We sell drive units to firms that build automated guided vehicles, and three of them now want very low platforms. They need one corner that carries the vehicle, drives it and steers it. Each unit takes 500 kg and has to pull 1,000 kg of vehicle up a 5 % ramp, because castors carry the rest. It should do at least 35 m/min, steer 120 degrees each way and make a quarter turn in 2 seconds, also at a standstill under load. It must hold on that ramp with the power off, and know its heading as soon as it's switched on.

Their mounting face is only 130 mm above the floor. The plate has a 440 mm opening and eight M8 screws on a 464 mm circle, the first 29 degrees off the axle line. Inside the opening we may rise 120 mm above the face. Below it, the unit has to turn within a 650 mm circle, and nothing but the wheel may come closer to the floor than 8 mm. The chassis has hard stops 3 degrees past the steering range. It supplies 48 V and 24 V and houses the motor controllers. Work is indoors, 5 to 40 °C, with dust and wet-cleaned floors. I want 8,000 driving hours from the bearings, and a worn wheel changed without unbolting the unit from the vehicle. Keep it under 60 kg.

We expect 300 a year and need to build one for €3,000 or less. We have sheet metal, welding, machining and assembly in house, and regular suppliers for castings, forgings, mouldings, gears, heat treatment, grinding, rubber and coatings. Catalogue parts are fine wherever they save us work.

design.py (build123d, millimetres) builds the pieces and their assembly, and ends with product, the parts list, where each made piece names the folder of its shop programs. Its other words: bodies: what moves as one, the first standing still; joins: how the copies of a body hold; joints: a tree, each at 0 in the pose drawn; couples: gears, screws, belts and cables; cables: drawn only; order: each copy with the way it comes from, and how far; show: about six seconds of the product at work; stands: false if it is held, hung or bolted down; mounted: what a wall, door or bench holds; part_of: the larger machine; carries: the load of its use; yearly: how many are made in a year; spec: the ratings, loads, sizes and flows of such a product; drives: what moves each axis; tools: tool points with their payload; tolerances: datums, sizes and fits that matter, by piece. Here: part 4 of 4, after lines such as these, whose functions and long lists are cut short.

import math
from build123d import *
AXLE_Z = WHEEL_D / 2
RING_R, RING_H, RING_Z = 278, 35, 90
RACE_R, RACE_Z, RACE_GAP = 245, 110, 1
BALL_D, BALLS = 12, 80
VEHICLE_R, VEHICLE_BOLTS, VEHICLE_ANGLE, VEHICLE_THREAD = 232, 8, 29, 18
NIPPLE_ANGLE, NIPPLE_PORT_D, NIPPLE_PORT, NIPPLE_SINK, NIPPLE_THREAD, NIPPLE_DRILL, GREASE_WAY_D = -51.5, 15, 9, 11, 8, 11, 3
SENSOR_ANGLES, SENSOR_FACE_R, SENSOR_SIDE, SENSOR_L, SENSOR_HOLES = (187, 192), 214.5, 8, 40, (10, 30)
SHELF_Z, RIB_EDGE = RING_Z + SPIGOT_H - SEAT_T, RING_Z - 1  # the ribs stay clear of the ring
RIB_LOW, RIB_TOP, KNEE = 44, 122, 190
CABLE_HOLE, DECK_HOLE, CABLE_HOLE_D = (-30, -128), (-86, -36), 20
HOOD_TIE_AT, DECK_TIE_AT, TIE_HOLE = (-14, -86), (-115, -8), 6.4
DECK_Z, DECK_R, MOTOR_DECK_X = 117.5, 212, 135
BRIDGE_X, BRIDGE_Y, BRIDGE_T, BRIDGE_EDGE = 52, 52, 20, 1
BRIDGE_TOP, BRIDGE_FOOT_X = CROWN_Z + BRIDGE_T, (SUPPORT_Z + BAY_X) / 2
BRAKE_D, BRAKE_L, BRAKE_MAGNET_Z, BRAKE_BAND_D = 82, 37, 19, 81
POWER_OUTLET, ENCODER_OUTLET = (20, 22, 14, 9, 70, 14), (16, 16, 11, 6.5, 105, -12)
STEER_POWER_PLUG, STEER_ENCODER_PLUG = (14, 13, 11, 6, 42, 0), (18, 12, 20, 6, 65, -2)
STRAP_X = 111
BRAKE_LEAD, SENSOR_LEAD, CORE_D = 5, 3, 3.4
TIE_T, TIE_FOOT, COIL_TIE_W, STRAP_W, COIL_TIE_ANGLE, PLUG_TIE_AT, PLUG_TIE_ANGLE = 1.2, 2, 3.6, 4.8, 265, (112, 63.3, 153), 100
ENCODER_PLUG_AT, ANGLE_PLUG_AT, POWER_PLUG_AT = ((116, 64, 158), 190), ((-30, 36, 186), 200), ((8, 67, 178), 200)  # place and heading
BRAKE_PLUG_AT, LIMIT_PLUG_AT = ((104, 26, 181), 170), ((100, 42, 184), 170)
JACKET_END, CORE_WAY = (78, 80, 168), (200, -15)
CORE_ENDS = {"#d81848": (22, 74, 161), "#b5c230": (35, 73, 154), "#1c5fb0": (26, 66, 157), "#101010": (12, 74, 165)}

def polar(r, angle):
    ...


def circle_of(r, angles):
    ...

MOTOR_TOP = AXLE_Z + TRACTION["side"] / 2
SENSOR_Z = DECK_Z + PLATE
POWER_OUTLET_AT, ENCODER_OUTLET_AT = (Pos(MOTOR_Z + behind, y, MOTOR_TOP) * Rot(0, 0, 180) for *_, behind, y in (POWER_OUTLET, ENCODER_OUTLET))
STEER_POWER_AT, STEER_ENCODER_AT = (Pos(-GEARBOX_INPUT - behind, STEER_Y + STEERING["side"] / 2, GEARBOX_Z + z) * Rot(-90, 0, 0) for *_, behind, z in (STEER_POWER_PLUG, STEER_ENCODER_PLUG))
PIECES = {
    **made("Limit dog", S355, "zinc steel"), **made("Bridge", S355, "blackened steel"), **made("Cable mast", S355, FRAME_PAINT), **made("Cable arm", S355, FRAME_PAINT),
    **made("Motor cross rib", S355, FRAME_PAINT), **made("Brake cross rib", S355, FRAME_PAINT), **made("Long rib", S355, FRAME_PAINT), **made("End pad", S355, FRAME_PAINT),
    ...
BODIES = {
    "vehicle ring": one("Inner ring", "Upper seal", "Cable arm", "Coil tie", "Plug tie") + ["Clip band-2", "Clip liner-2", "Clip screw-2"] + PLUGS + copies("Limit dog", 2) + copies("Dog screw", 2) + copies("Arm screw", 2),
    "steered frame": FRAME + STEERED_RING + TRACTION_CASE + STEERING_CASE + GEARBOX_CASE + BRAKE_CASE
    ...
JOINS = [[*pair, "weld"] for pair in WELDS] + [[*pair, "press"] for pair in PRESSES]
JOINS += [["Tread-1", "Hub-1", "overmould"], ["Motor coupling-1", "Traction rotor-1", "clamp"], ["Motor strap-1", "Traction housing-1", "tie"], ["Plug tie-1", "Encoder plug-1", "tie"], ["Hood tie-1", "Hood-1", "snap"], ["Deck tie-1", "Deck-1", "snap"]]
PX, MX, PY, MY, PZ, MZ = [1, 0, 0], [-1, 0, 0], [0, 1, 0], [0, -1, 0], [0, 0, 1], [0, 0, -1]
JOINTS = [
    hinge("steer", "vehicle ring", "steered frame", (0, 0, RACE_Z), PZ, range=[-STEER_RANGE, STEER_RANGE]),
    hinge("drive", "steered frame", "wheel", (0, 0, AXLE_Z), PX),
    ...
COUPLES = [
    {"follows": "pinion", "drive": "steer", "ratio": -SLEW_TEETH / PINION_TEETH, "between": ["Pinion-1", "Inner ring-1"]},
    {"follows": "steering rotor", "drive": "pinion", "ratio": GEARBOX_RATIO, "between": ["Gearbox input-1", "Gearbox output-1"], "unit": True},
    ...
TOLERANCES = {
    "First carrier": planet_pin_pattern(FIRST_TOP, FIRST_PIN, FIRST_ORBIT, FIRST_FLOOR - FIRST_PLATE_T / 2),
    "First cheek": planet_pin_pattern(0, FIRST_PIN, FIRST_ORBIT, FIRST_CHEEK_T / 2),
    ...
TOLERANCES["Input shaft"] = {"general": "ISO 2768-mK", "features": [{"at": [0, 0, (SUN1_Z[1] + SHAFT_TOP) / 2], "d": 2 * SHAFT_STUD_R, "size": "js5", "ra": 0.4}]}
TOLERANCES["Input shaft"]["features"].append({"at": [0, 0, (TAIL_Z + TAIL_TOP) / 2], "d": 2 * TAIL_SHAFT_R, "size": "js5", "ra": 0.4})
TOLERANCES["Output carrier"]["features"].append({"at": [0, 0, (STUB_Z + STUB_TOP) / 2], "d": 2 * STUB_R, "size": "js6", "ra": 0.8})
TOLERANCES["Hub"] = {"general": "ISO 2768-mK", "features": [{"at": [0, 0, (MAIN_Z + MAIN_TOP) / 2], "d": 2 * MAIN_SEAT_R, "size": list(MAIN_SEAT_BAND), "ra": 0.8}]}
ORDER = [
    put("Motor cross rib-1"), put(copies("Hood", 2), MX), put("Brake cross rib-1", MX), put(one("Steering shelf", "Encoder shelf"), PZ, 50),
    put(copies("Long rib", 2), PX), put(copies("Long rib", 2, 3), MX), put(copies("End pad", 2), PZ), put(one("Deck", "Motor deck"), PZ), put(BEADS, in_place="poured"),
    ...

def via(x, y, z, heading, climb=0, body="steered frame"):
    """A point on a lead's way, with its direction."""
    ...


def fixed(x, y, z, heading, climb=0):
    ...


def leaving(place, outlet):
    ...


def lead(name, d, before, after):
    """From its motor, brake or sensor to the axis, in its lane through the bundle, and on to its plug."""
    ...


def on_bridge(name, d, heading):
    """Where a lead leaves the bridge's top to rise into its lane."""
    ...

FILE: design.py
def steering_lead(name, place, plug, side, after):
    """Along the motor, up beside the gearbox, through the shelf and over the hood."""
    start, x, y, d = leaving(place, plug), CABLE_HOLE[0] + 2.3 * side, CABLE_HOLE[1] - 2.3 * side, plug[3]
    tied = HOOD_TIE_AT[0] + side * d / 2
    way = [start, via(-62, start[1][1], start[1][2], 0), via(x - 2, y - 11, 56, 70, 64), via(x, y, SHELF_Z - 2, 0, 90), via(x, y, 102, 0, 90), via(x + 9, y + 22, 128, 70, 12),
           via(tied, HOOD_TIE_AT[1], RIB_TOP + TIE_FOOT + d / 2, 90), via(tied + 1.5, -BRIDGE_Y, BRIDGE_TOP + d / 2 + 0.5, 82, 4), on_bridge(name, d, 78)]
    return lead(name, d, way, after)


def sensor_lead(k, side):
    """Over the deck and the bridge; both end in one plug."""
    angle, name, ((x, y, z), heading) = SENSOR_ANGLES[k - 1], f"sensor {k}", LIMIT_PLUG_AT
    way = [via(*polar(SENSOR_FACE_R - SENSOR_L, angle), SENSOR_Z + SENSOR_SIDE / 2, angle - 180), via(DECK_TIE_AT[0], DECK_TIE_AT[1] + side * SENSOR_LEAD / 2, SENSOR_Z + TIE_FOOT + SENSOR_LEAD / 2, 0),
           via(-BRIDGE_X, 4 + side * SENSOR_LEAD, BRIDGE_TOP + SENSOR_LEAD, 0), on_bridge(name, SENSOR_LEAD, 0)]
    return lead(name, SENSOR_LEAD, way, [fixed(x, y + side * SENSOR_LEAD / 2, z, heading)])


def into(plug):
    return fixed(*plug[0], plug[1])


POWER_D, ENCODER_D = POWER_OUTLET[3], ENCODER_OUTLET[3]
BRAKE_LEAD_Y, BRAKE_LEAD_Z = polar(BRAKE_D / 2, 135)
CORE_STARTS = [(JACKET_END[0], JACKET_END[1] + y, JACKET_END[2] + z) for y, z in circle_of(2.5, (45, -45, 225, 135))]

# Supply, fuses, servo drives and the stop circuit are the vehicle's. No two plugs fit the same socket.
# Between the two clips the leads are free for 750 mm, so 120 degrees of steering twist them by 160 degrees a metre; the coil's tie only gathers them.
# The steering encoder's lead goes through the shelf before its hood is put on; the grommets are slit.
# 48 V battery rail, fused at 30 A; 19 A, 57 A for three seconds: traction drive -> 9 mm lead, U, V, W and earth of 2.5 mm2 -> traction motor.
# 24 V power rail, fused at 10 A; 5 A, and 11.5 A at the drive's limit, which spares the gearbox: steering drive -> T-coded M12 plug and 6 mm lead, 4 x 0.75 mm2 -> steering motor.
# 24 V brake branch, fused at 2 A; 0.85 A: the traction drive's brake output, with its varistor -> M8 plug and 5 mm lead, 2 x 0.5 mm2 -> brake coil.
# 24 V sensor branch, fused at 0.5 A; 20 mA: the steering drive's two limit inputs <- A-coded M12 plug and two 3 mm leads, 3 x 0.14 mm2 <- limit sensors.
# 5 V, 0.2 A, current-limited, from each drive: its encoder input <- D-sub plug (traction 15 pins, steering 9) and screened lead <- motor encoder.
# The steering encoder counts the motor's 162 turns without power; it is zeroed once, halfway between the limit sensors' trips, and needs no homing run.
# The vehicle's stop button drops the contactor of both power rails and the brake branch: the motors lose their torque and the brake closes. The drives' logic stays on.
CABLES = [
    lead("power", POWER_D, [leaving(POWER_OUTLET_AT, POWER_OUTLET), via(STRAP_X, POWER_OUTLET[5], MOTOR_TOP + POWER_D / 2, 180), via(80, 10, 124, 190, 48), via(BRIDGE_X - 2, 5, BRIDGE_TOP + POWER_D / 2 + 0.5, 185, 2), on_bridge("power", POWER_D, 182)],
         [fixed(133, 52, 166, 120, 5), fixed(109.5, 77, 168, 165), fixed(*JACKET_END, 180)]),
    *[{"d": CORE_D, "finish": f"{colour} plastic", "through": [fixed(*start, 180), fixed(*end, *CORE_WAY)]} for start, (colour, end) in zip(CORE_STARTS, CORE_ENDS.items())],
    lead("encoder", ENCODER_D, [leaving(ENCODER_OUTLET_AT, ENCODER_OUTLET), via(STRAP_X, ENCODER_OUTLET[5], MOTOR_TOP + ENCODER_D / 2, 180), via(80, -9, 122.5, 172, 48), via(BRIDGE_X - 2, -5, BRIDGE_TOP + ENCODER_D / 2 + 0.5, 177, 2), on_bridge("encoder", ENCODER_D, 179)],
         [fixed(141, 42, 159, 92), into(ENCODER_PLUG_AT)]),
    steering_lead("steering power", STEER_POWER_AT, STEER_POWER_PLUG, 1, [fixed(126, 52, 176, 125, 8), fixed(68, 75, 178, 178), into(POWER_PLUG_AT)]),
    steering_lead("steering encoder", STEER_ENCODER_AT, STEER_ENCODER_PLUG, -1, [fixed(122, 48, 181, 130, 12), fixed(62, 66, 187, 190), into(ANGLE_PLUG_AT)]),
    lead("brake", BRAKE_LEAD, [via(DECK_HOLE[0], BRAKE_LEAD_Y, AXLE_Z + BRAKE_LEAD_Z, -90, 45), via(*DECK_HOLE, DECK_Z - 8, 0, 90), via(*DECK_HOLE, DECK_Z + 3, 0, 90), via(-71, -26, 138, 33), on_bridge("brake", BRAKE_LEAD, 30)], [into(BRAKE_PLUG_AT)]),
    sensor_lead(1, 1), sensor_lead(2, -1),
]

product = {
    "name": "Low steerable AGV drive wheel, 500 kg",
    "yearly": 300,
    "pieces": PIECES,
    "bodies": BODIES,
    "joins": JOINS,
    "joints": JOINTS,
    "couples": COUPLES,
    "tolerances": TOLERANCES,
    "drives": [
        {"joint": "steer", "by": ["Steering stator-1", "Steering rotor-1"], "rated": 70, "peak": 160, "speed": 74, "brake": False},  # 0.32 N m x 242 x 0.9; the peak is the gearbox's
        {"joint": "drive", "by": ["Traction stator-1", "Traction rotor-1"], "rated": 64, "peak": 190, "speed": 600, "brake": True},  # 2.39 N m x 29.87 x 0.9
    ],
    "tools": [{"on": "Hub-1", "at": [0, 0, AXLE_Z], "payload_kg": 500}],  # the vehicle's weight comes in at the inner ring and leaves at the tread
    "cables": CABLES,
    "order": ORDER,
    "show": [{"move": {"drive": 360}, "seconds": 1.2}, {"move": {"steer": 110, "drive": 540}, "seconds": 1.6}, {"move": {"steer": -110, "drive": 900}, "seconds": 3}, {"move": {"steer": 0, "drive": 1080}, "seconds": 1.6}],
    "stands": False,
    "mounted": ["Inner ring-1"],
    "part_of": "automated guided vehicle",
    "carries": [{"on": ["Tread-1"], "newtons": 4900, "way": PZ}],
    "spec": {
        "grams": 50000, "size": [None, 2 * RING_R, None], "volts": 48, "watts": 850, "mates": [["Inner ring-1", f"PCD {2 * VEHICLE_R}"]],
        "flows": [{"of": "grease", "in": [*polar(RING_R - NIPPLE_SINK, NIPPLE_ANGLE), RACE_Z], "out": [*polar(RACE_R + BALL_D / 2 + 1, NIPPLE_ANGLE), RACE_Z], "bore": 2}],
    },
}
